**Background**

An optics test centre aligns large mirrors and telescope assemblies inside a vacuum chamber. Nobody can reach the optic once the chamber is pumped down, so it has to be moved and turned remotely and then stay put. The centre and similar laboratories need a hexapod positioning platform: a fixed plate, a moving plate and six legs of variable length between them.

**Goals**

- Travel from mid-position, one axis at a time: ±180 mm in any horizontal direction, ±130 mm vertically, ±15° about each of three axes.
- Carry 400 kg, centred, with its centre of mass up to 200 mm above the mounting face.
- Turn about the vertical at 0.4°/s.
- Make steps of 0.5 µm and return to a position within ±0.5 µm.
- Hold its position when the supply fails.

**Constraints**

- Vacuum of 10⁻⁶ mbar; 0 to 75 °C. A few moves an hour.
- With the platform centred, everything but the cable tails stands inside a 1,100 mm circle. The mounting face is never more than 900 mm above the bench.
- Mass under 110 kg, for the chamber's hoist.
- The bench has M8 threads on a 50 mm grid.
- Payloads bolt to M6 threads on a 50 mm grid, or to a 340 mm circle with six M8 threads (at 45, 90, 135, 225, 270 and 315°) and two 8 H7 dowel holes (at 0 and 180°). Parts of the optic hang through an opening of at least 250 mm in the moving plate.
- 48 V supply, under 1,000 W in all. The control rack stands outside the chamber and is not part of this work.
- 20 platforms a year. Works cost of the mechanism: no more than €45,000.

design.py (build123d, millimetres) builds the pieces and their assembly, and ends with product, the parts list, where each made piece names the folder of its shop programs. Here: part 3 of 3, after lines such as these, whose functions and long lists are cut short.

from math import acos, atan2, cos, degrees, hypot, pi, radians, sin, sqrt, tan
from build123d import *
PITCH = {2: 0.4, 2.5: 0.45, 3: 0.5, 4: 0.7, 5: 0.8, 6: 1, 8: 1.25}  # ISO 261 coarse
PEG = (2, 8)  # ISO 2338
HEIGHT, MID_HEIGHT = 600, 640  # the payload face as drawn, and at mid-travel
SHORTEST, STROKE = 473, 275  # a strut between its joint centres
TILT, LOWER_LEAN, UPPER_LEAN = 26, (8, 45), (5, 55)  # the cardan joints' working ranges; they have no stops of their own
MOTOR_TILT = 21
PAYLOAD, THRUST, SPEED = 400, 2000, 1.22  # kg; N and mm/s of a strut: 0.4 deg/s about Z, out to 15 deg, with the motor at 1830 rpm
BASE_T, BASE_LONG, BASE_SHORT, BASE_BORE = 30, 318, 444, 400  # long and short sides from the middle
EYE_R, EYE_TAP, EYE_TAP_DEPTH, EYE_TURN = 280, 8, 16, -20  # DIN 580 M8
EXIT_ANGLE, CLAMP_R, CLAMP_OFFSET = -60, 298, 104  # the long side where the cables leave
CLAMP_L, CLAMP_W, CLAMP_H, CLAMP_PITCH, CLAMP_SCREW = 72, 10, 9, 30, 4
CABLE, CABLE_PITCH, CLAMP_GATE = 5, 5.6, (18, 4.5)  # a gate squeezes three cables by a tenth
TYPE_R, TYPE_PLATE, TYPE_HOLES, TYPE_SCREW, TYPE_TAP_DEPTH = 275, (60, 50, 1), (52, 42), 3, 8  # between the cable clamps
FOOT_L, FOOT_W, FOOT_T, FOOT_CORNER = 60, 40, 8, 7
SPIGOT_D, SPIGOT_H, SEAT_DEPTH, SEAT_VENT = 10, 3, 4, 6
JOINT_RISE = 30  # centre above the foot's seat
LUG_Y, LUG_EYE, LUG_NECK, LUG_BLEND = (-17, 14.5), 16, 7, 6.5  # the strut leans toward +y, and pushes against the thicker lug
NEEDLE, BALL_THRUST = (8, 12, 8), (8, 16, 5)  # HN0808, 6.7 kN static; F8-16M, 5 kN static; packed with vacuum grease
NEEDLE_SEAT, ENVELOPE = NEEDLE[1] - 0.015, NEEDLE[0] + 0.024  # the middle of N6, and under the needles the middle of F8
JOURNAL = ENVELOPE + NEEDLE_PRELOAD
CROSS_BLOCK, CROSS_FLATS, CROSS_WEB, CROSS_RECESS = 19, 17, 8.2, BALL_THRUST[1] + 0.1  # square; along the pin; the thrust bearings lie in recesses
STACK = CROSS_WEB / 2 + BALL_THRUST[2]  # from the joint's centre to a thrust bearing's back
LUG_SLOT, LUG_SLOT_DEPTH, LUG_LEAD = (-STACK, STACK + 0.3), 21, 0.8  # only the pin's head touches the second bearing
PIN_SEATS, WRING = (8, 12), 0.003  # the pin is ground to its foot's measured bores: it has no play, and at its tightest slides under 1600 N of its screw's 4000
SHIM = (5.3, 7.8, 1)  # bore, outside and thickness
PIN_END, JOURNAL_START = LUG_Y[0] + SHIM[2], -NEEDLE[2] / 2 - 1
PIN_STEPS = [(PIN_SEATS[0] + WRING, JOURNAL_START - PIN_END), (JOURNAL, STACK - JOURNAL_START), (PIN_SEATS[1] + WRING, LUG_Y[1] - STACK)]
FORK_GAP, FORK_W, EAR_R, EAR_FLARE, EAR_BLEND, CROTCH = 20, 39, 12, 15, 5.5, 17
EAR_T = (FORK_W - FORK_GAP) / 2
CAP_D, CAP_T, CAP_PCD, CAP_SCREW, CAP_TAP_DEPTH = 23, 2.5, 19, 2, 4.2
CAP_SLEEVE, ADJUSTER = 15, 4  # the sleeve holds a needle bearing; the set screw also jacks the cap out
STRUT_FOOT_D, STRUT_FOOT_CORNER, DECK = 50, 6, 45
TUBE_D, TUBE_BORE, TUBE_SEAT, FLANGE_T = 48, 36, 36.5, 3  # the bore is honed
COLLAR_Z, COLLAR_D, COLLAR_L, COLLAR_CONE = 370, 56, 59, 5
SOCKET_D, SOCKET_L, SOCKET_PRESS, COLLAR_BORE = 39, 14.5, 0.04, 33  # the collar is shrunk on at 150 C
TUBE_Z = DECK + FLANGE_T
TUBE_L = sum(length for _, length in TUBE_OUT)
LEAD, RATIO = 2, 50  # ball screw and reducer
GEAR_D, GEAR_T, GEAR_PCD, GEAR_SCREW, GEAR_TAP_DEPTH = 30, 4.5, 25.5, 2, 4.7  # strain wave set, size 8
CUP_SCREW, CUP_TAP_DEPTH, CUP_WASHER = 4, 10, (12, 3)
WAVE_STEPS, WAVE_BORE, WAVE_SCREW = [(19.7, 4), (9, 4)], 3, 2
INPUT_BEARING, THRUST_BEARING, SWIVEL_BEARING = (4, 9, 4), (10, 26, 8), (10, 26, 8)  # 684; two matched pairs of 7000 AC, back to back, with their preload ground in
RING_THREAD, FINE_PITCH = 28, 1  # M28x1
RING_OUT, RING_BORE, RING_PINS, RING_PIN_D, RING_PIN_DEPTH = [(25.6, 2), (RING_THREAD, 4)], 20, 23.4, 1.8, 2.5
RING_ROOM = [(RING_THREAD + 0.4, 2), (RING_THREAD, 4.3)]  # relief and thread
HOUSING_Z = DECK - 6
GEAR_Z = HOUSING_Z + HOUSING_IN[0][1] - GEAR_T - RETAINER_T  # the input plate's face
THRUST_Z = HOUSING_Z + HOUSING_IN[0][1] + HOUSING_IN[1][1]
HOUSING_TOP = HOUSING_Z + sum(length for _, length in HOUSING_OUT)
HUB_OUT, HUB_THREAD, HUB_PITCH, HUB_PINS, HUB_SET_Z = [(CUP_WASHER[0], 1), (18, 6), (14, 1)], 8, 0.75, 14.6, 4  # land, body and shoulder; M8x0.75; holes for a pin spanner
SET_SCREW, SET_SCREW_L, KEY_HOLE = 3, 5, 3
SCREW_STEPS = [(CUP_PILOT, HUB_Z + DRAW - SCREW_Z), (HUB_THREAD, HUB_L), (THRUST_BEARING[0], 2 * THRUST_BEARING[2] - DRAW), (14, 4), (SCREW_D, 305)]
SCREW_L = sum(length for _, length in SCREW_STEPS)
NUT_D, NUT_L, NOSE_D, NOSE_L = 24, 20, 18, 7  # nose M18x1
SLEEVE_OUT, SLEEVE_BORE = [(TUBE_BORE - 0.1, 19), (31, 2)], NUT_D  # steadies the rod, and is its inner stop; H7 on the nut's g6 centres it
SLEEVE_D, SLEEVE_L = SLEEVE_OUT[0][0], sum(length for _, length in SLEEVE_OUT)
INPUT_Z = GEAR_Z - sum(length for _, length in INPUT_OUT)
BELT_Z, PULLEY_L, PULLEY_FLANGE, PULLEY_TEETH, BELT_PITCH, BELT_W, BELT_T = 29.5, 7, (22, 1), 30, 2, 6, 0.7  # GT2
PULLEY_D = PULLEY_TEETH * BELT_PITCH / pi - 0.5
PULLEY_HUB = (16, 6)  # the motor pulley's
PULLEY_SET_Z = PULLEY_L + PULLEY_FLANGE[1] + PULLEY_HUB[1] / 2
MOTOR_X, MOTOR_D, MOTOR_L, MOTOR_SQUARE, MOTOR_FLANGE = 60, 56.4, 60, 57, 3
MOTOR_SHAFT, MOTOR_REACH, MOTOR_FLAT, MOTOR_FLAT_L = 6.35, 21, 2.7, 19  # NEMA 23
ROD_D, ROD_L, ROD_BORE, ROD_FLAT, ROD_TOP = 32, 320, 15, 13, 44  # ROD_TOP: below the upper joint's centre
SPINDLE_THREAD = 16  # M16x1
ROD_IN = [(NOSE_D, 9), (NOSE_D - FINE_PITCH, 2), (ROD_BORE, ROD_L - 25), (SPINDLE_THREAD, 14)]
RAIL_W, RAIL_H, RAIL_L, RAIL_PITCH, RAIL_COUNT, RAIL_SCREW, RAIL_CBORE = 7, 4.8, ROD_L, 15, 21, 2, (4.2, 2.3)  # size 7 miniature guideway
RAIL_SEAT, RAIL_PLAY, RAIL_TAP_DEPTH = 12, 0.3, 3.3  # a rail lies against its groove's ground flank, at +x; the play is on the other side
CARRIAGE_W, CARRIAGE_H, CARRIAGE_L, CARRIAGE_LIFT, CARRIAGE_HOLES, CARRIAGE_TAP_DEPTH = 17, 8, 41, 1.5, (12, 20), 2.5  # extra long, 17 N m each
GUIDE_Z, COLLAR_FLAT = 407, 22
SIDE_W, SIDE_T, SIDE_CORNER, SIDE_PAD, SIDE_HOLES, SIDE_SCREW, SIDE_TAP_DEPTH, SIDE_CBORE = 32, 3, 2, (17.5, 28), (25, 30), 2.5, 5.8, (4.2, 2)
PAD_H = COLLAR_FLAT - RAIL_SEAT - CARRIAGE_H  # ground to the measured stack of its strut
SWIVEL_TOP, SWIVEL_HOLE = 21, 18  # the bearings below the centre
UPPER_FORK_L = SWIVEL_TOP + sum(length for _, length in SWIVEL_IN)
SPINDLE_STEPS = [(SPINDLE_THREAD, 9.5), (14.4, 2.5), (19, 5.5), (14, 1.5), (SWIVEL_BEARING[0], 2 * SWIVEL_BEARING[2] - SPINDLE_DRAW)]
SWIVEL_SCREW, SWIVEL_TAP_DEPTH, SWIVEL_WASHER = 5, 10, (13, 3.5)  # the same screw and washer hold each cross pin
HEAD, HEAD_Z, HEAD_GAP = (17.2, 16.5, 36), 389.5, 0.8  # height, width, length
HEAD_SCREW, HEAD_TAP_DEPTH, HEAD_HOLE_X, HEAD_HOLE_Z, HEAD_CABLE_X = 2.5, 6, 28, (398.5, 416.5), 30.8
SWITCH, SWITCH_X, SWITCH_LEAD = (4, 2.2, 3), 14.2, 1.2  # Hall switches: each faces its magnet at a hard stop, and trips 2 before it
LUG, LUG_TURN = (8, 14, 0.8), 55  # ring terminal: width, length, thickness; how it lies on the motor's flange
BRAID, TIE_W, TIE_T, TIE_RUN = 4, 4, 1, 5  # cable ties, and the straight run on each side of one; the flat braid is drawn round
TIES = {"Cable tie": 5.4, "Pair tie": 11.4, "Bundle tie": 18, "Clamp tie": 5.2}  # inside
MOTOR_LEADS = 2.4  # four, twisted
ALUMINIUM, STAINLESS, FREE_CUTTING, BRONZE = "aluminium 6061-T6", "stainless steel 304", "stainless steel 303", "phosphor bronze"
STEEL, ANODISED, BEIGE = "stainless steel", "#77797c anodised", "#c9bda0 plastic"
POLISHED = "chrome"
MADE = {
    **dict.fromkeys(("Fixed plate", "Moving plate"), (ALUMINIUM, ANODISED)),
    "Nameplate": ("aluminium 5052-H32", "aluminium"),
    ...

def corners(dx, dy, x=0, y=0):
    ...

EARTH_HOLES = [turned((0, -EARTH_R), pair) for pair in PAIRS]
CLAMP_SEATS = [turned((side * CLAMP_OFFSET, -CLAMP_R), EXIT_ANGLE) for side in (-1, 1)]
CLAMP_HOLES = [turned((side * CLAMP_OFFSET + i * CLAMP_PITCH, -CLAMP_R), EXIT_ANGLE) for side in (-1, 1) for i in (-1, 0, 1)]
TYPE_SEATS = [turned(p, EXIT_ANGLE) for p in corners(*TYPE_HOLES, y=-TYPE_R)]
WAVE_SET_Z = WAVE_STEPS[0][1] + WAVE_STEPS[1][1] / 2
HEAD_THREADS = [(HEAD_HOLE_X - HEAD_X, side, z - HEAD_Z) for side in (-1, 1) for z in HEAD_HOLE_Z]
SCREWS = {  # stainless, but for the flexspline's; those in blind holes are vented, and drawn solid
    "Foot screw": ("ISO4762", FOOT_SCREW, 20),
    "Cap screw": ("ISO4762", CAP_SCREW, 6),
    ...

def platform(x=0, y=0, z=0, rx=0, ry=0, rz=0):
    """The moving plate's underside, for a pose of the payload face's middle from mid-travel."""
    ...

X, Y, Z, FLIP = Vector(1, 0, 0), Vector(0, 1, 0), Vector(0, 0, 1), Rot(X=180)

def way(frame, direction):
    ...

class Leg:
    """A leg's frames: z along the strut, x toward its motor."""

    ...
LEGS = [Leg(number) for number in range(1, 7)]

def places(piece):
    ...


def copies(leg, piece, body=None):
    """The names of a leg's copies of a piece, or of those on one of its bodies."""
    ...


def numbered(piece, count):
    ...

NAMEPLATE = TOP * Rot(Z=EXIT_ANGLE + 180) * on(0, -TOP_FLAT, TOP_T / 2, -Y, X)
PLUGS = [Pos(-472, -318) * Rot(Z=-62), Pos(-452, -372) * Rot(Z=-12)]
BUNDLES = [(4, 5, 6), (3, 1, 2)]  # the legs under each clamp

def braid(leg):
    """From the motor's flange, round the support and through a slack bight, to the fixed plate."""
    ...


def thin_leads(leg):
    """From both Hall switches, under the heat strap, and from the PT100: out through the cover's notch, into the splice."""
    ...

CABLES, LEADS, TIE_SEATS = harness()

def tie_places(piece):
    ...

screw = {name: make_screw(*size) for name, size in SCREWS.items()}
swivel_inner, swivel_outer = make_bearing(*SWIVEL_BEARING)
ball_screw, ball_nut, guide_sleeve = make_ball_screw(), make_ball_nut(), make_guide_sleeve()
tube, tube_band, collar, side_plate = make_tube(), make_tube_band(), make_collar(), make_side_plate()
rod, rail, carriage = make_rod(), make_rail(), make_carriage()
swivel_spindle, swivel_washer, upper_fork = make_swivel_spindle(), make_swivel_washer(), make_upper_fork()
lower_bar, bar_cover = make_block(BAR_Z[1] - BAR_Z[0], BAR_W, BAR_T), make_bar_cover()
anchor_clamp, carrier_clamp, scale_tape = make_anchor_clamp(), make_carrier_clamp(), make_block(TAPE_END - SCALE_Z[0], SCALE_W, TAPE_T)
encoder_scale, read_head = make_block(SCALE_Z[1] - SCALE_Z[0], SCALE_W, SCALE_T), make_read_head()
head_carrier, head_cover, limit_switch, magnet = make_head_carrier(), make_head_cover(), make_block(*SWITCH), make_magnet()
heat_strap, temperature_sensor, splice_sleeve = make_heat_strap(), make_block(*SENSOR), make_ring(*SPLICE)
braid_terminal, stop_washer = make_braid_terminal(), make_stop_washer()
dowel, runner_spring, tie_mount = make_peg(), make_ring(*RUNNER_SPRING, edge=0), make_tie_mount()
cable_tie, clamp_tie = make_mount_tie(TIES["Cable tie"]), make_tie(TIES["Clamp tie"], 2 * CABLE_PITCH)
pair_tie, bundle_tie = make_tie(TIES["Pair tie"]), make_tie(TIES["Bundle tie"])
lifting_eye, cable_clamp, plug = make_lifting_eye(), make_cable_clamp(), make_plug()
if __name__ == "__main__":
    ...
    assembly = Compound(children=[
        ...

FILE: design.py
        *[at * dowel for at in places("Dowel")],  # Dowel
        *[at * collar for at in places("Collar")],  # Collar
        *[at * side_plate for at in places("Side plate")],  # Side plate
        *[at * carriage for at in places("Carriage")],  # Carriage
        *[at * rod for at in places("Rod")],  # Rod
        *[at * rail for at in places("Rail")],  # Rail
        *[at * guide_sleeve for at in places("Guide sleeve")],  # Guide sleeve
        *[at * swivel_spindle for at in places("Swivel spindle")],  # Swivel spindle
        *[at * swivel_inner for at in places("Swivel bearing inner")],  # Swivel bearing inner
        *[at * swivel_outer for at in places("Swivel bearing outer")],  # Swivel bearing outer
        *[at * swivel_washer for at in places("Swivel washer")],  # Swivel washer
        *[at * upper_fork for at in places("Upper fork")],  # Upper fork
        *[at * scale_tape for at in places("Scale tape")],  # Scale tape
        *[at * encoder_scale for at in places("Encoder scale")],  # Encoder scale
        *[at * lower_bar for at in places("Lower measuring bar")],  # Lower measuring bar
        *[at * anchor_clamp for at in places("Anchor clamp")],  # Anchor clamp
        *[at * carrier_clamp for at in places("Carrier clamp")],  # Carrier clamp
        *[at * bar_cover for at in places("Bar cover")],  # Bar cover
        *[at * head_carrier for at in places("Head carrier")],  # Head carrier
        *[at * runner_spring for at in places("Runner spring washer")],  # Runner spring washer
        *[at * read_head for at in places("Encoder read head")],  # Encoder read head
        *[at * heat_strap for at in places("Heat strap")],  # Heat strap
        *[at * temperature_sensor for at in places("Temperature sensor")],  # Temperature sensor
        *[at * splice_sleeve for at in places("Splice sleeve")],  # Splice sleeve
        *[at * head_cover for at in places("Head cover")],  # Head cover
        *[at * limit_switch for at in places("Limit switch")],  # Limit switch
        *[at * magnet for at in places("Limit magnet")],  # Limit magnet
        *[at * braid_terminal for at in places("Braid terminal")],  # Braid terminal
        *[Pos(*p, BASE_T) * Rot(Z=EXIT_ANGLE) * cable_clamp for p in CLAMP_SEATS],  # Cable clamp
        *[at * plug for at in PLUGS],  # Harness plug
        *[at * tie_mount for at in places("Tie mount")],  # Tie mount
        *[at * cable_tie for at in tie_places("Cable tie")],  # Cable tie
        *[at * pair_tie for at in tie_places("Pair tie")],  # Pair tie
        *[at * bundle_tie for at in tie_places("Bundle tie")],  # Bundle tie
        *[at * clamp_tie for at in tie_places("Clamp tie")],  # Clamp tie
        *[Pos(*p, BASE_T + TYPE_PLATE[2]) * screw["Type plate screw"] for p in TYPE_SEATS],  # Type plate screw
        *[Pos(*p, BASE_T + CLAMP_H) * screw["Clamp screw"] for p in CLAMP_HOLES],  # Clamp screw
        *[Pos(*p, BASE_T + 2 * LUG[2]) * screw["Earth screw"] for p in EARTH_HOLES],  # Earth screw
        *[at * screw["Foot screw"] for at in places("Foot screw")],  # Foot screw
        *[at * screw["Cap screw"] for at in places("Cap screw")],  # Cap screw
        *[at * screw["Cap set screw"] for at in places("Cap set screw")],  # Cap set screw

        *[at * screw["Tube screw"] for at in places("Tube screw")],  # Tube screw
        *[at * screw["Gear screw"] for at in places("Gear screw")],  # Gear screw
        *[at * screw["Flexspline screw"] for at in places("Flexspline screw")],  # Flexspline screw
        *[at * screw["Set screw"] for at in places("Set screw")],  # Set screw
        *[at * screw["Wave set screw"] for at in places("Wave set screw")],  # Wave set screw
        *[at * screw["Motor screw"] for at in places("Motor screw")],  # Motor screw
        *[at * screw["Support screw"] for at in places("Support screw")],  # Support screw
        *[at * screw["Belt cover screw"] for at in places("Belt cover screw")],  # Belt cover screw
        *[at * screw["Rail screw"] for at in places("Rail screw")],  # Rail screw
        *[at * screw["Carriage screw"] for at in places("Carriage screw")],  # Carriage screw
        *[at * screw["Side plate screw"] for at in places("Side plate screw")],  # Side plate screw
        *[at * screw["Swivel screw"] for at in places("Swivel screw")],  # Swivel screw
        *[at * screw["Stop screw"] for at in places("Stop screw")],  # Stop screw
        *[at * screw["Head screw"] for at in places("Head screw")],  # Head screw
        *[at * screw["Anchor screw"] for at in places("Anchor screw")],  # Anchor screw
        *[at * screw["Bar cover screw"] for at in places("Bar cover screw")],  # Bar cover screw
        *[at * screw["Tie mount screw"] for at in places("Tie mount screw")],  # Tie mount screw
        *[at * screw["Strap screw"] for at in places("Strap screw")],  # Strap screw
        *[at * screw["Carrier screw"] for at in places("Carrier screw")],  # Carrier screw
        *[at * screw["Head cover screw"] for at in places("Head cover screw")],  # Head cover screw
    ])


    # ============================================================ order of assembly
    def put(names, direction=None, travel=30):
        return {"put": list(names)} if direction is None else {"put": list(names), "from": tuple(direction), "travel": travel}


    def halves(names, direction, travel=30):
        """Two like sets from opposite sides."""
        return [put(names[: len(names) // 2], -direction, travel), put(names[len(names) // 2 :], direction, travel)]


    def bearing_steps(leg, name, direction, travel):
        """A pair of bearings, the deeper one first."""
        pairs = list(zip(copies(leg, f"{name} inner"), copies(leg, f"{name} outer")))
        return [put(pair, direction, travel) for pair in (pairs if direction.dot(leg.axis) > 0 else pairs[::-1])]


    def cap_steps(leg, yoke, trunnions):
        """On the bench, a needle bearing into each cap; then, on the machine, a screw clamp across the fork pushes both caps home."""
        names = [leg.body(f"{yoke} cap {side}") for side in "AB"]
        pairs = zip(names, copies(leg, "Joint cap", yoke), copies(leg, "Needle bearing", yoke), (trunnions, -trunnions))
        return [{"group": name, "steps": [put([cap]), put([needle], inward, 12)]} for name, cap, needle, inward in pairs], [
            *halves(["@" + name for name in names], trunnions, 35),
            *halves(copies(leg, "Cap screw", yoke), trunnions, 10),
            *halves(copies(leg, "Cap set screw", yoke), trunnions, 8),
        ]


    def strut_steps(leg):
        up, out, side = leg.axis, leg.out, way(leg.strut, Y)
        its = lambda piece, body=None: copies(leg, piece, body)
        group = lambda name, *steps: {"group": leg.body(name), "steps": list(steps)}
        made = lambda name: ["@" + leg.body(name)]
        return [
            group("gear input",
                  put(its("Input plate")),
                  *bearing_steps(leg, "Input bearing", up, 15),
                  put(its("Bearing retainer"), up, 10),
                  put(its("Input shaft"), up, 25),
                  put(its("Wave generator"), up, 15),
                  put(its("Wave set screw"), out, 10)),
            group("rod with rails",
                  put(its("Rod")),
                  *halves(its("Rail"), -side, 10),
                  *halves(its("Rail screw"), -side, 10),
                  put(its("Scale tape"), out, 10),
                  put(its("Encoder scale") + its("Limit magnet"), out, 10),
                  put(its("Swivel spindle"), up, 20)),
            group("tube with collar",
                  put(its("Tube")),
                  put(its("Dowel")[:1], up, 20),
                  put(its("Collar"), up, 25),
                  put(its("Dowel")[1:], out, 10)),
            group("measuring bars",
                  put(its("Head carrier")),
                  put(its("Lower measuring bar"), -out, 10),
                  put(its("Carrier clamp"), -out, 10),
                  put(its("Carrier screw"), out, 15)),
            group("swivel",
                  put(its("Upper fork")),
                  *bearing_steps(leg, "Swivel bearing", -up, 25),
                  put(its("Clamp ring", "fork"), -up, 10)),
            group("motor",
                  put(its("Motor stator") + its("Motor rotor")),
                  put(its("Motor pulley"), -up, 15),
                  put(its("Set screw", "rotor"), out, 12)),
            group("strut",
                  put(its("Bearing housing")),
                  *bearing_steps(leg, "Thrust bearing", up, 30),
                  put(its("Clamp ring", "strut"), up, 10),
                  put(its("Ball screw") + its("Ball nut"), up, 40),
                  put(its("Stop washer"), up, 10),
                  put(its("Stop screw"), up, 15),
                  put(its("Screw hub"), -up, 35),
                  put(its("Set screw", "screw"), out, 20),
                  put(its("Flexspline"), -up, 25),
                  put(its("Flexspline washer"), -up, 25),
                  put(its("Flexspline screw"), -up, 30),
                  put(its("Circular spline"), -up, 15),
                  put(made("gear input"), -up, 20),
                  put(its("Gear screw"), -up, 30),
                  put(its("Input pulley"), -up, 15),
                  put(its("Set screw", "input"), out, 12),
                  put(its("Guide sleeve"), up, STROKE),
                  put(its("Set screw", "rod")[:1], out, 10),
                  put(made("rod with rails"), up, STROKE),
                  put(its("Set screw", "rod")[1:], -out, 10),
                  put(made("tube with collar"), up, leg.length),
                  put(its("Carriage"), up, ROD_L),
                  *halves(its("Side plate"), -side, 10),
                  *halves(its("Side plate screw"), -side, 12),
                  *halves(its("Carriage screw"), -side, 10),
                  put(its("Strut foot"), -up, 30),
                  put(its("Tube screw"), -up, 70),
                  put(its("Limit switch") + its("Temperature sensor"), out, 15),
                  put(made("measuring bars"), out, 15),
                  put(its("Anchor clamp"), out, 10),
                  put(its("Anchor screw"), out, 10),
                  put(its("Bar cover"), out, 10),
                  put(its("Bar cover screw") + its("Tie mount"), out, 10),
                  put(its("Tie mount screw"), out, 12),
                  put(its("Runner spring washer"), out, 15),
                  put(its("Encoder read head") + its("Splice sleeve"), out, 25),
                  put(its("Head screw")[:2], side, 10),
                  put(its("Heat strap"), out, 15),
                  put(its("Head screw")[2:], -side, 10),
                  put(its("Strap screw"), out, 15),
                  put(its("Head cover"), out, 20),
                  put(its("Head cover screw"), out, 25),
                  {"put": its("Tube band"), "in_place": "tied"},
                  put(its("Motor support"), out, 30),
                  *halves(its("Support screw"), side, 15),
                  put(made("motor"), up, 30),
                  put(its("Braid terminal", "strut"), side * leg.upper_side, 15),
                  put(its("Motor screw"), up, 70),
                  {"put": its("Belt"), "in_place": "threaded"},
                  put(its("Belt cover"), -up, 10),
                  put(its("Belt cover screw"), -up, 12),
                  put(made("swivel"), up, 25),
                  put(its("Swivel washer", "rod"), up, 35),
                  put(its("Swivel screw", "rod"), up, 45)),
        ]


    def foot_steps(end, plate, direction):
        """Each foot is built up and preloaded on the bench, with its cross, and then bolted to its plate."""
        steps, middle = [], f"{end.lower()} cross"
        for leg in LEGS:
            pin = leg.lower_pin if end == "Lower" else leg.upper_pin
            foot = copies(leg, f"{end} foot left") + copies(leg, f"{end} foot right")
            bearings = zip(copies(leg, "Pin bearing housing ring", middle), copies(leg, "Pin bearing shaft ring", plate), (-pin, pin))
            steps += [
                {"group": leg.body(middle), "steps": [put(copies(leg, "Cross", middle)), put(copies(leg, "Needle bearing", middle), pin, 15), *[put(rings, side, 10) for *rings, side in bearings]]},
                {"group": leg.body(f"{end.lower()} foot"), "steps": [
                    put(foot),
                    put(["@" + leg.body(middle)], direction, 25),
                    put(copies(leg, "Cross pin", plate), pin, 35),
                    put(copies(leg, "Preload shim", plate), -pin, 8),
                    put(copies(leg, "Swivel washer", plate), -pin, 8),
                    put(copies(leg, "Swivel screw", plate), -pin, 15),
                ]},
            ]
        fitted = [put(["@" + leg.body(f"{end.lower()} foot")], direction, 20) for leg in LEGS]
        return steps, [*fitted, put([name for leg in LEGS for name in copies(leg, "Foot screw", plate)], direction, 30)]


    lower_feet, lower_feet_fitted = foot_steps("Lower", "base", Z)
    upper_feet, upper_feet_fitted = foot_steps("Upper", "platform", -Z)
    lower_caps = [cap_steps(leg, "strut", leg.out) for leg in LEGS]
    upper_caps = [cap_steps(leg, "fork", leg.across) for leg in LEGS]
    order = [
        *lower_feet,
        *upper_feet,
        *[step for groups, _ in lower_caps + upper_caps for step in groups],
        *[step for leg in LEGS for step in strut_steps(leg)],
        {"group": "moving plate", "steps": [put(["Moving plate-1"]), *upper_feet_fitted, put(numbered("Lifting eye", 3), Z, 20), put(["Nameplate-1"], way(NAMEPLATE, Z), 10)]},
        put(["Fixed plate-1"]),
        *lower_feet_fitted,
        *[put([name for leg in LEGS[first::2] for name in copies(leg, "Braid terminal", "base")], Z, 10) for first in (0, 1)],
        put(numbered("Earth screw", 3), Z, 15),
        put(["Type plate-1", *numbered("Cable clamp", 2)], Z, 10),
        put(numbered("Type plate screw", 4) + numbered("Clamp screw", 6), Z, 20),
        *[step for leg, (_, capped) in zip(LEGS, lower_caps) for step in (put(["@" + leg.body("strut")], leg.axis, 30), *capped)],
        put(["@moving plate"], Z, 40),  # a jig holds the struts at their lean, and a hoist the plate, until the caps are in
        *[step for _, capped in upper_caps for step in capped],
        put(numbered("Harness plug", 2), Z, 20),
        *[{"put": numbered(piece, len(tie_places(piece))), "in_place": "tied"} for piece in TIES],
    ]

    # ============================================================ bodies, joints and drives
    bodies = {"base": [], "platform": ["Moving plate-1", "Nameplate-1", *numbered("Lifting eye", 3)]}
    for piece in TIES:
        for name, body in zip(numbered(piece, len(TIE_SEATS)), (body for name, body, _ in TIE_SEATS if name == piece)):
            bodies.setdefault(body, []).append(name)
    joints, loops, couples, drives, stops, joins = [], [], [], [], [], [["Nameplate-1", "Moving plate-1", "glue"]]
    for leg in LEGS:
        for piece, seats in leg.seats.items():
            for name, (body, _) in zip(copies(leg, piece), seats):
                bodies.setdefault(body, []).append(name)
        one = lambda piece, body=None: copies(leg, piece, body)[0]

        def hinge(name, parent, child, at, axis, **more):
            return {"name": leg.body(name), "type": "hinge", "on": leg.body(parent), "moves": leg.body(child), "at": tuple(at), "axis": tuple(axis), **more}

        travel = [SHORTEST - leg.length, SHORTEST + STROKE - leg.length]  # stop to stop; the controller allows only the combinations that the joints and the load permit
        leaning = Z.cross(leg.axis).normalized()
        swing = lambda axis: axis * (1 if axis.dot(leaning) > 0 else -1)
        joints += [
            hinge("lower tilt", "base", "lower cross", leg.low, leg.lower_pin * leg.side, range=[-TILT, MOTOR_TILT]),
            hinge("lower swing", "lower cross", "strut", leg.low, swing(leg.out), range=[a - leg.lean for a in LOWER_LEAN]),
            {"name": leg.body("stroke"), "type": "slide", "on": leg.body("strut"), "moves": leg.body("rod"), "at": tuple((leg.strut * Pos(Z=GUIDE_Z)).position), "axis": tuple(leg.axis), "range": travel},
            hinge("swivel", "rod", "fork", leg.high - leg.axis * (SWIVEL_TOP + SWIVEL_BEARING[2]), leg.axis),
            hinge("upper swing", "fork", "upper cross", leg.high, -swing(leg.across), range=[a - leg.lean for a in UPPER_LEAN]),
            hinge("ball screw", "strut", "screw", (leg.strut * Pos(Z=THRUST_Z + THRUST_BEARING[2])).position, leg.axis),
            hinge("wave generator", "strut", "input", (leg.strut * Pos(Z=GEAR_Z - INPUT_BEARING[2])).position, leg.axis),
            hinge("motor", "strut", "rotor", (leg.strut * Pos(MOTOR_X, 0, DECK + MOTOR_FLANGE / 2)).position, leg.axis),
        ]
        if leg.number == 1:
            joints.append(hinge("upper tilt", "upper cross", "platform", leg.high, leg.upper_pin, range=[-TILT, TILT]))
        else:
            for end in (-1, 1):  # the pin's two thrust bearings
                loops.append({"between": [leg.body("upper cross"), "platform"], "at": tuple(leg.high + leg.upper_pin * end * (CROSS_WEB + BALL_THRUST[2]) / 2), "axis": tuple(leg.upper_pin)})
        couples += [
            {"follows": leg.body("ball screw"), "drive": leg.body("stroke"), "ratio": -360 / LEAD, "between": [one("Ball screw"), one("Ball nut")], "unit": True},
            {"follows": leg.body("wave generator"), "drive": leg.body("ball screw"), "ratio": -RATIO, "between": [one("Wave generator"), one("Flexspline")], "unit": True},
            {"follows": leg.body("motor"), "drive": leg.body("wave generator"), "between": [one("Motor pulley"), one("Input pulley")], "belt": one("Belt")},
        ]
        drives.append({"joint": leg.body("stroke"), "by": [one("Motor stator"), one("Motor rotor")], "rated": THRUST, "peak": 1.5 * THRUST, "speed": SPEED})
        stops += [{"joint": leg.body("stroke"), "at": at, "between": [one(piece) for piece in pair]} for at, pair in zip(travel, (("Guide sleeve", "Bearing housing"), ("Ball nut", "Stop washer")))]
        joins += [
            *[[bearing, seat, "press"] for middle, yoke in (("lower cross", "strut"), ("upper cross", "fork")) for body, piece in ((middle, "Cross"), (yoke, "Joint cap")) for bearing, seat in zip(copies(leg, "Needle bearing", body), copies(leg, piece, body))],
            *[[cap, one(("Strut foot", "Upper fork")[i // 2]), "press"] for i, cap in enumerate(copies(leg, "Joint cap"))],
            *[[ring, one("Input plate"), "press"] for ring in copies(leg, "Input bearing outer")],
            [one("Collar"), one("Tube"), "press"],
            *[[peg, one(piece), "press"] for peg, piece in zip(copies(leg, "Dowel"), ("Tube", "Collar", "Collar"))],
            [one("Tube band"), one("Tube"), "tie"],
            *[[bar, one("Anchor clamp"), "clamp"] for bar in copies(leg, "Lower measuring bar")],  # its screw pulls with 1 kN; a bar weighs 0.16 N
            *[[one("Scale tape"), one(piece), "glue"] for piece in ("Rod", "Encoder scale")],  # elastic: it leaves the scale its own length
            [one("Encoder scale"), one("Rod"), "glue"],  # rigid, on the datum land alone
            *[[magnet, one("Rod"), "glue"] for magnet in copies(leg, "Limit magnet")],
            *[[switch, one("Collar"), "glue"] for switch in copies(leg, "Limit switch") + copies(leg, "Temperature sensor")],
        ]
    joins += [[tie, mount, "tie"] for tie, mount in zip(numbered("Cable tie", len(LEGS)), (copies(leg, "Tie mount")[0] for leg in sorted(LEGS, key=lambda leg: sum(BUNDLES, ()).index(leg.number))))]


    def move(seconds, **pose):
        top = platform(**pose)
        return {"move": {leg.body("stroke"): round(Leg(leg.number, top).length - leg.length, 1) for leg in LEGS}, "seconds": seconds}


    # ============================================================ pieces
    def bought(name, finish, material, grams, *threads):
        return {"bought": name, "finish": finish, "material": material, "grams": grams, **({"threads": list(threads)} if threads else {})}


    def thread(male, d, start, end, pitch=None):
        along = lambda p: p if isinstance(p, tuple) else (0, 0, p)
        return {"male": male, "d": d, "pitch": pitch or PITCH[d], "from": along(start), "to": along(end)}


    ring_length = RING_ROOM[1][1]
    cut_threads = {
        "Bearing housing": thread(False, RING_THREAD, HOUSING_TOP - HOUSING_Z - ring_length, HOUSING_TOP - HOUSING_Z, FINE_PITCH),
        "Clamp ring": thread(True, RING_THREAD, RING_OUT[0][1], RING_OUT[0][1] + RING_OUT[1][1], FINE_PITCH),
        "Rod": thread(False, SPINDLE_THREAD, ROD_L - ROD_IN[-1][1], ROD_L, FINE_PITCH),
        "Swivel spindle": thread(True, SPINDLE_THREAD, 0, SPINDLE_STEPS[0][1], FINE_PITCH),
        "Upper fork": thread(False, RING_THREAD, -UPPER_FORK_L, ring_length - UPPER_FORK_L, FINE_PITCH),
    }
    made_pieces = {
        name: {"folder": name.lower().replace(" ", "_"), "material": material, "finish": finish, **({"threads": [cut_threads[name]]} if name in cut_threads else {})}
        for name, (material, finish) in MADE.items()
    }
    MOTOR = "vacuum stepper motor NEMA 23, 200 steps, 0.7 N m, 48 V 2.5 A, with encoder"
    REDUCER = "strain wave reducer, component set, size 8, 50:1"
    BALL_SCREW = "ground ball screw 12x2, preloaded nut, ends machined"
    GUIDEWAY = "profile rail guideway, size 7, extra-long carriage, stainless, lightly preloaded"
    PIN_BEARING = "thrust ball bearing F8-16M, 8x16x5"
    PAIRED_BEARING = "angular contact ball bearing 7000 AC, 10x26x8, 25 degrees, matched back to back, 100 N preload"
    pulley_thread = thread(False, SET_SCREW, (PULLEY_D / 2, 0, PULLEY_L / 2), (INPUT_BEARING[0] / 2, 0, PULLEY_L / 2))
    bought_pieces = {
        **{name: {"bought": f"{norm} M{d}x{length}", "finish": STEEL, "material": STAINLESS} for name, (norm, d, length) in SCREWS.items()},
        "Flexspline screw": {"bought": "{} M{}x{} class 10.9".format(*SCREWS["Flexspline screw"]), "finish": "steel", "material": "bolt steel 23MnB4"},
        "Lifting eye": bought("lifting eye bolt DIN 580 M8, stainless", STEEL, STAINLESS, 60, thread(True, EYE_TAP, 0, -13)),
        "Needle bearing": bought("needle roller bearing HN0808, full complement", STEEL, "steel", 3),
        "Pin bearing housing ring": bought(PIN_BEARING, STEEL, "steel", 1.6),
        "Pin bearing shaft ring": bought(PIN_BEARING, STEEL, "steel", 2.3),
        "Dowel": {"bought": f"ISO2338 {PEG[0]}x{PEG[1]}", "finish": STEEL, "material": STAINLESS},
        "Thrust bearing inner": bought(PAIRED_BEARING, STEEL, "steel", 6),
        "Thrust bearing outer": bought(PAIRED_BEARING, STEEL, "steel", 13),
        "Swivel bearing inner": bought(PAIRED_BEARING, STEEL, "steel", 6),
        "Swivel bearing outer": bought(PAIRED_BEARING, STEEL, "steel", 13),
        "Input bearing inner": {"bought": "BEARING 684"},
        "Input bearing outer": {"bought": "BEARING 684"},
        "Ball screw": bought(BALL_SCREW, STEEL, "steel", 280, thread(True, HUB_THREAD, SCREW_STEPS[0][1], SCREW_STEPS[0][1] + SCREW_STEPS[1][1], HUB_PITCH), thread(False, SWIVEL_SCREW, SCREW_L, SCREW_L - SWIVEL_TAP_DEPTH), thread(False, CUP_SCREW, 0, CUP_TAP_DEPTH)),
        "Ball nut": bought(BALL_SCREW, STEEL, "steel", 58, thread(True, NOSE_D, 0, NOSE_L, FINE_PITCH)),
        "Circular spline": bought(REDUCER, STEEL, "steel", 12),
        "Flexspline": bought(REDUCER, STEEL, "steel", 4),
        "Wave generator": bought(REDUCER, STEEL, "steel", 8, thread(False, WAVE_SCREW, (WAVE_STEPS[1][0] / 2, 0, WAVE_SET_Z), (WAVE_BORE / 2, 0, WAVE_SET_Z))),
        "Input pulley": bought("timing pulley GT2, 30 teeth, bore 4, no flanges", "aluminium", "aluminium", 7, pulley_thread),
        "Motor pulley": bought("timing pulley GT2, 30 teeth, bore 6.35, two flanges", "aluminium", "aluminium", 9, thread(False, SET_SCREW, (PULLEY_HUB[0] / 2, 0, PULLEY_SET_Z), (MOTOR_SHAFT / 2, 0, PULLEY_SET_Z))),
        "Belt": bought("toothed belt GT2, 2 mm pitch, 6 x 180, vacuum grade", "black rubber", "rubber", 1.5),
        "Motor stator": bought(MOTOR, POLISHED, STAINLESS, 620),
        "Motor rotor": bought(MOTOR, STEEL, "steel", 230),
        "Rail": bought(GUIDEWAY, STEEL, "steel", 70),
        "Carriage": bought(GUIDEWAY, STEEL, "steel", 23, *[thread(False, RAIL_SCREW, (x, CARRIAGE_H, z), (x, CARRIAGE_H - CARRIAGE_TAP_DEPTH, z)) for x, z in corners(*CARRIAGE_HOLES)]),
        "Encoder scale": bought("absolute linear encoder scale, FeNi36, 300 long", "#3a3d44 paint", "FeNi36", 36),
        "Scale tape": bought("elastic double-sided backing tape for encoder scales, 10 x 0.2, low outgassing", "clear", "acrylic adhesive", 0.6),
        "Lower measuring bar": bought("FeNi36 precision flat stock 3 x 2, stress-relieved and aged, 340 long", STEEL, "FeNi36", 16.5),
        "Heat strap": bought("copper braid thermal strap, 9 mm2, pressed ends", "copper", "copper", 2),
        "Temperature sensor": bought("PT100 temperature sensor, class A, four leads, vacuum grade", "white plastic", "ceramic", 0.1),
        "Splice sleeve": bought("crimp sleeve for cable screens, 7 x 12, tinned copper", "tin", "copper", 1.8),
        "Encoder read head": bought("absolute optical linear encoder read head, 5 nm, 5 V 0.25 A, vacuum grade", "black paint", "aluminium", 19, *[thread(False, HEAD_SCREW, (x, side * HEAD[1] / 2, z), (x, side * (HEAD[1] / 2 - HEAD_TAP_DEPTH), z)) for x, side, z in HEAD_THREADS]),
        "Limit switch": bought("Hall limit switch, unipolar, 10 mT, 5 V, potted, with leads", "black plastic", "PEEK", 0.2),
        "Limit magnet": {"bought": "MAGNET 3x1"},
        "Tube band": bought("stainless cable tie band, 4.6 wide", STEEL, STAINLESS, 2.5),
        "Braid terminal": bought("ring terminal M4", "tin", "copper", 0.7),
        "Runner spring washer": bought("curved spring washer 2.2x4.5x0.1, stainless, 0.7 free", STEEL, "stainless spring steel 301", 0.01),  # drawn flat, at its fitted height
        "Tie mount": bought("cable tie mount, screw-on M2.5, aluminium", "aluminium", "aluminium", 0.5),
        **{name: bought(f"ETFE cable tie, closed to {inside}", "#4f86c0 plastic", "ETFE", 0.3) for name, inside in TIES.items()},
        "Harness plug": bought("D-sub 78 plug, 48 V power supply and signals from the controller, PEEK, vacuum grade", BEIGE, "PEEK", 60),
    }

    def fit(size, *at, **more):
        return {"at": list(at), "size": size, **more}


    def level(band, *at):
        return {"at": list(at), "place": band}


    FLANK = CROSS_BLOCK / 2 + 4  # a point on a trunnion
    MATCHED, MATCHED_HEAD = [-0.002, 0.002], [-WRING, WRING]  # about the size that is gauged for this very piece
    tolerances = {
        **{f"{end} foot {hand}": {"datums": [[FOOT_W / 4, 0, 0], [SPIGOT_D / 2, 0, -1]], "features": [fit("JS6", d / 2, (y + slot) / 2, JOINT_RISE) for y, slot, d in zip(LUG_Y, LUG_SLOT, PIN_SEATS)]}
           for end in ("Lower", "Upper") for hand in ("left", "right")},
        "Cross": {"datums": [[0, CROSS_WEB / 2, NEEDLE_SEAT / 2 + 1], [NEEDLE_SEAT / 2, 0, 0]], "features": [fit("JS6", NEEDLE_SEAT / 2, 0, 0), fit(MATCHED, JOURNAL / 2, 0, FLANK), fit(MATCHED, JOURNAL / 2, 0, -FLANK)]},
        "Cross pin": {"datums": [[JOURNAL / 2 + 1, 0, STACK - PIN_END]], "features": [fit(band, d / 2, 0, y - PIN_END) for (d, _), y, band in zip(PIN_STEPS, (-STACK - 2, 0, STACK + 2), (MATCHED, MATCHED, MATCHED_HEAD))]},
        "Preload shim": {"datums": [[SHIM[1] / 2 - 0.5, 0, 0]], "features": [level(0.003, SHIM[1] / 2 - 0.5, 0, SHIM[2])]},
        "Joint cap": {"datums": [[CAP_PCD / 2, 0, 0], [CAP_SLEEVE / 2, 0, -EAR_T / 2]], "features": [fit("js6", CAP_SLEEVE / 2, 0, -EAR_T / 2), fit("JS6", NEEDLE_SEAT / 2, 0, -EAR_T / 2)]},
        "Strut foot": {"datums": [[STRUT_FOOT_D / 2 - 2, 0, DECK]], "features": [fit("JS6", side * (FORK_W - EAR_T) / 2, CAP_SLEEVE / 2, 0) for side in (-1, 1)]},
        "Upper fork": {"datums": [[RING_THREAD / 2 + 2, 0, -UPPER_FORK_L]], "features": [fit("H7", SWIVEL_BEARING[1] / 2, 0, -SWIVEL_TOP - 4), *[fit("JS6", side * (FORK_W - EAR_T) / 2, 0, -CAP_SLEEVE / 2) for side in (-1, 1)]]},
        "Bearing housing": {"datums": [[0, TUBE_D / 2 - 2, DECK - HOUSING_Z], [THRUST_BEARING[1] / 2, 0, THRUST_Z - HOUSING_Z + 4]], "features": [fit("H5", GEAR_D / 2, 0, 4, position=0.01), fit("H6", THRUST_BEARING[1] / 2, 0, THRUST_Z - HOUSING_Z + 4)]},
        "Input plate": {"datums": [[GEAR_PCD / 2, 0, GEAR_Z - INPUT_Z], [GEAR_D / 2, 0, GEAR_Z - INPUT_Z - 1.5]], "features": [fit("js5", GEAR_D / 2, 0, GEAR_Z - INPUT_Z - 1.5), fit("JS5", INPUT_BEARING[1] / 2, 0, 5, position=0.01)]},
        "Tube": {"datums": [[0, TUBE_D / 2 - 2, COLLAR_Z - TUBE_Z]], "features": [fit("js6", -SOCKET_D / 2, 0, TUBE_L - SOCKET_L / 2), fit("H7", -TUBE_BORE / 2, 0, TUBE_L / 2)]},
        "Collar": {"datums": [[0, SOCKET_D / 2 + 1.5, 0], [-SOCKET_D / 2, 0, SOCKET_L / 2]], "features": [fit("JS6", -SOCKET_D / 2, 0, SOCKET_L / 2), *[level(0.01, SIDE_HOLES[0] / 2, side * COLLAR_FLAT, GUIDE_Z - COLLAR_Z) for side in (-1, 1)]]},
        "Rod": {"datums": [[2, RAIL_SEAT, ROD_L / 2]], "features": [level(0.005, 2, -RAIL_SEAT, ROD_L / 2)]},
        "Guide sleeve": {"datums": [[0, SLEEVE_BORE / 2 + 2, SLEEVE_L], [0, SLEEVE_D / 2, SLEEVE_L / 2]], "features": [fit("H7", 0, SLEEVE_BORE / 2, SLEEVE_L / 2)]},
        "Side plate": {"datums": [[SIDE_HOLES[0] / 2, 0, 0]], "features": [level(0.005, 0, 0, -PAD_H)]},
    }

    # Supply: the controller's rack, 110 to 240 V and under 1000 W, stands outside the chamber with the fuses; its stop input takes the torque off all drivers.
    #   48 V, 6 x 0.4 A: one two-phase closed-loop stepper driver a strut -> plug -> motor cable (four leads, and four for the motor's encoder) -> motor.
    #   5 V, 6 x 0.25 A: one serial encoder input, two limit inputs and one PT100 input a strut -> plug -> encoder cable (twelve leads) -> read head, Hall switches and PT100.
    #   Earth: two pins of each plug -> screens; a braid, which also carries heat, from each motor's flange to a masked seat on the fixed plate.
    #   Torque: the drivers are limited to 0.4 A, which gives 0.087 N m at the pulley. At 0 C, with the reducer at 40 % and all preloads, 2000 N take 0.048 N m
    #   and 3000 N take 0.066. Warm, at 75 %, a stalled motor puts 3.1 N m on the reducer, inside its repeated peak of 3.3.
    #   Force: it is measured after the reducer. Screw, nut and bearings give about 1 micron for 20 N, by which the linear encoder lags the motor's;
    #   a lag of 3500 N stops all six struts, within 370 N more from full speed. Limit switches stop a strut before its hard stops.
    #   Heat: by the PT100 the controller corrects that lag, and the 2.7 microns a kelvin that the measuring path keeps from its fittings and the FeNi36.
    #   With a collar over 70 C it feeds the read heads only for moves; they are absolute, and lose nothing.
    def cable(d, finish, rows):
        return {"d": d, "finish": finish, "through": [[body, tuple(p), tuple(heading)] for body, p, heading in rows]}


    product = {
        "name": "Hexapod positioning platform",
        "yearly": 20,
        "pieces": {**made_pieces, **bought_pieces},
        "bodies": bodies,
        "joins": joins,
        "joints": joints,
        "loops": loops,
        "couples": couples,
        "stops": stops,
        "drives": drives,
        "tools": [{"on": "Moving plate-1", "at": [0, 0, HEIGHT], "payload_kg": PAYLOAD}],
        "carries": [{"on": ["Moving plate-1"], "newtons": round(PAYLOAD * 9.81)}],
        "cables": [cable(CABLE, "white plastic", rows) for rows in CABLES] + [cable(BRAID, STEEL, braid(leg)) for leg in LEGS]
        + [cable(MOTOR_LEADS, "#c9702f plastic", rows) for rows in LEADS]
        + [cable(SWITCH_LEAD, "white plastic", rows) for leg in LEGS for rows in thin_leads(leg)],
        "order": order,
        "tolerances": tolerances,
        "show": [move(1.2, z=140), move(1, x=160), move(1, y=-160), move(0.9, rx=16), move(0.9, ry=16), move(0.9, rz=18), move(0.8, z=HEIGHT - MID_HEIGHT)],
        "spec": {"grams": 99000, "celsius": [0, 75], "volts": 48, "watts": 1000},
    }
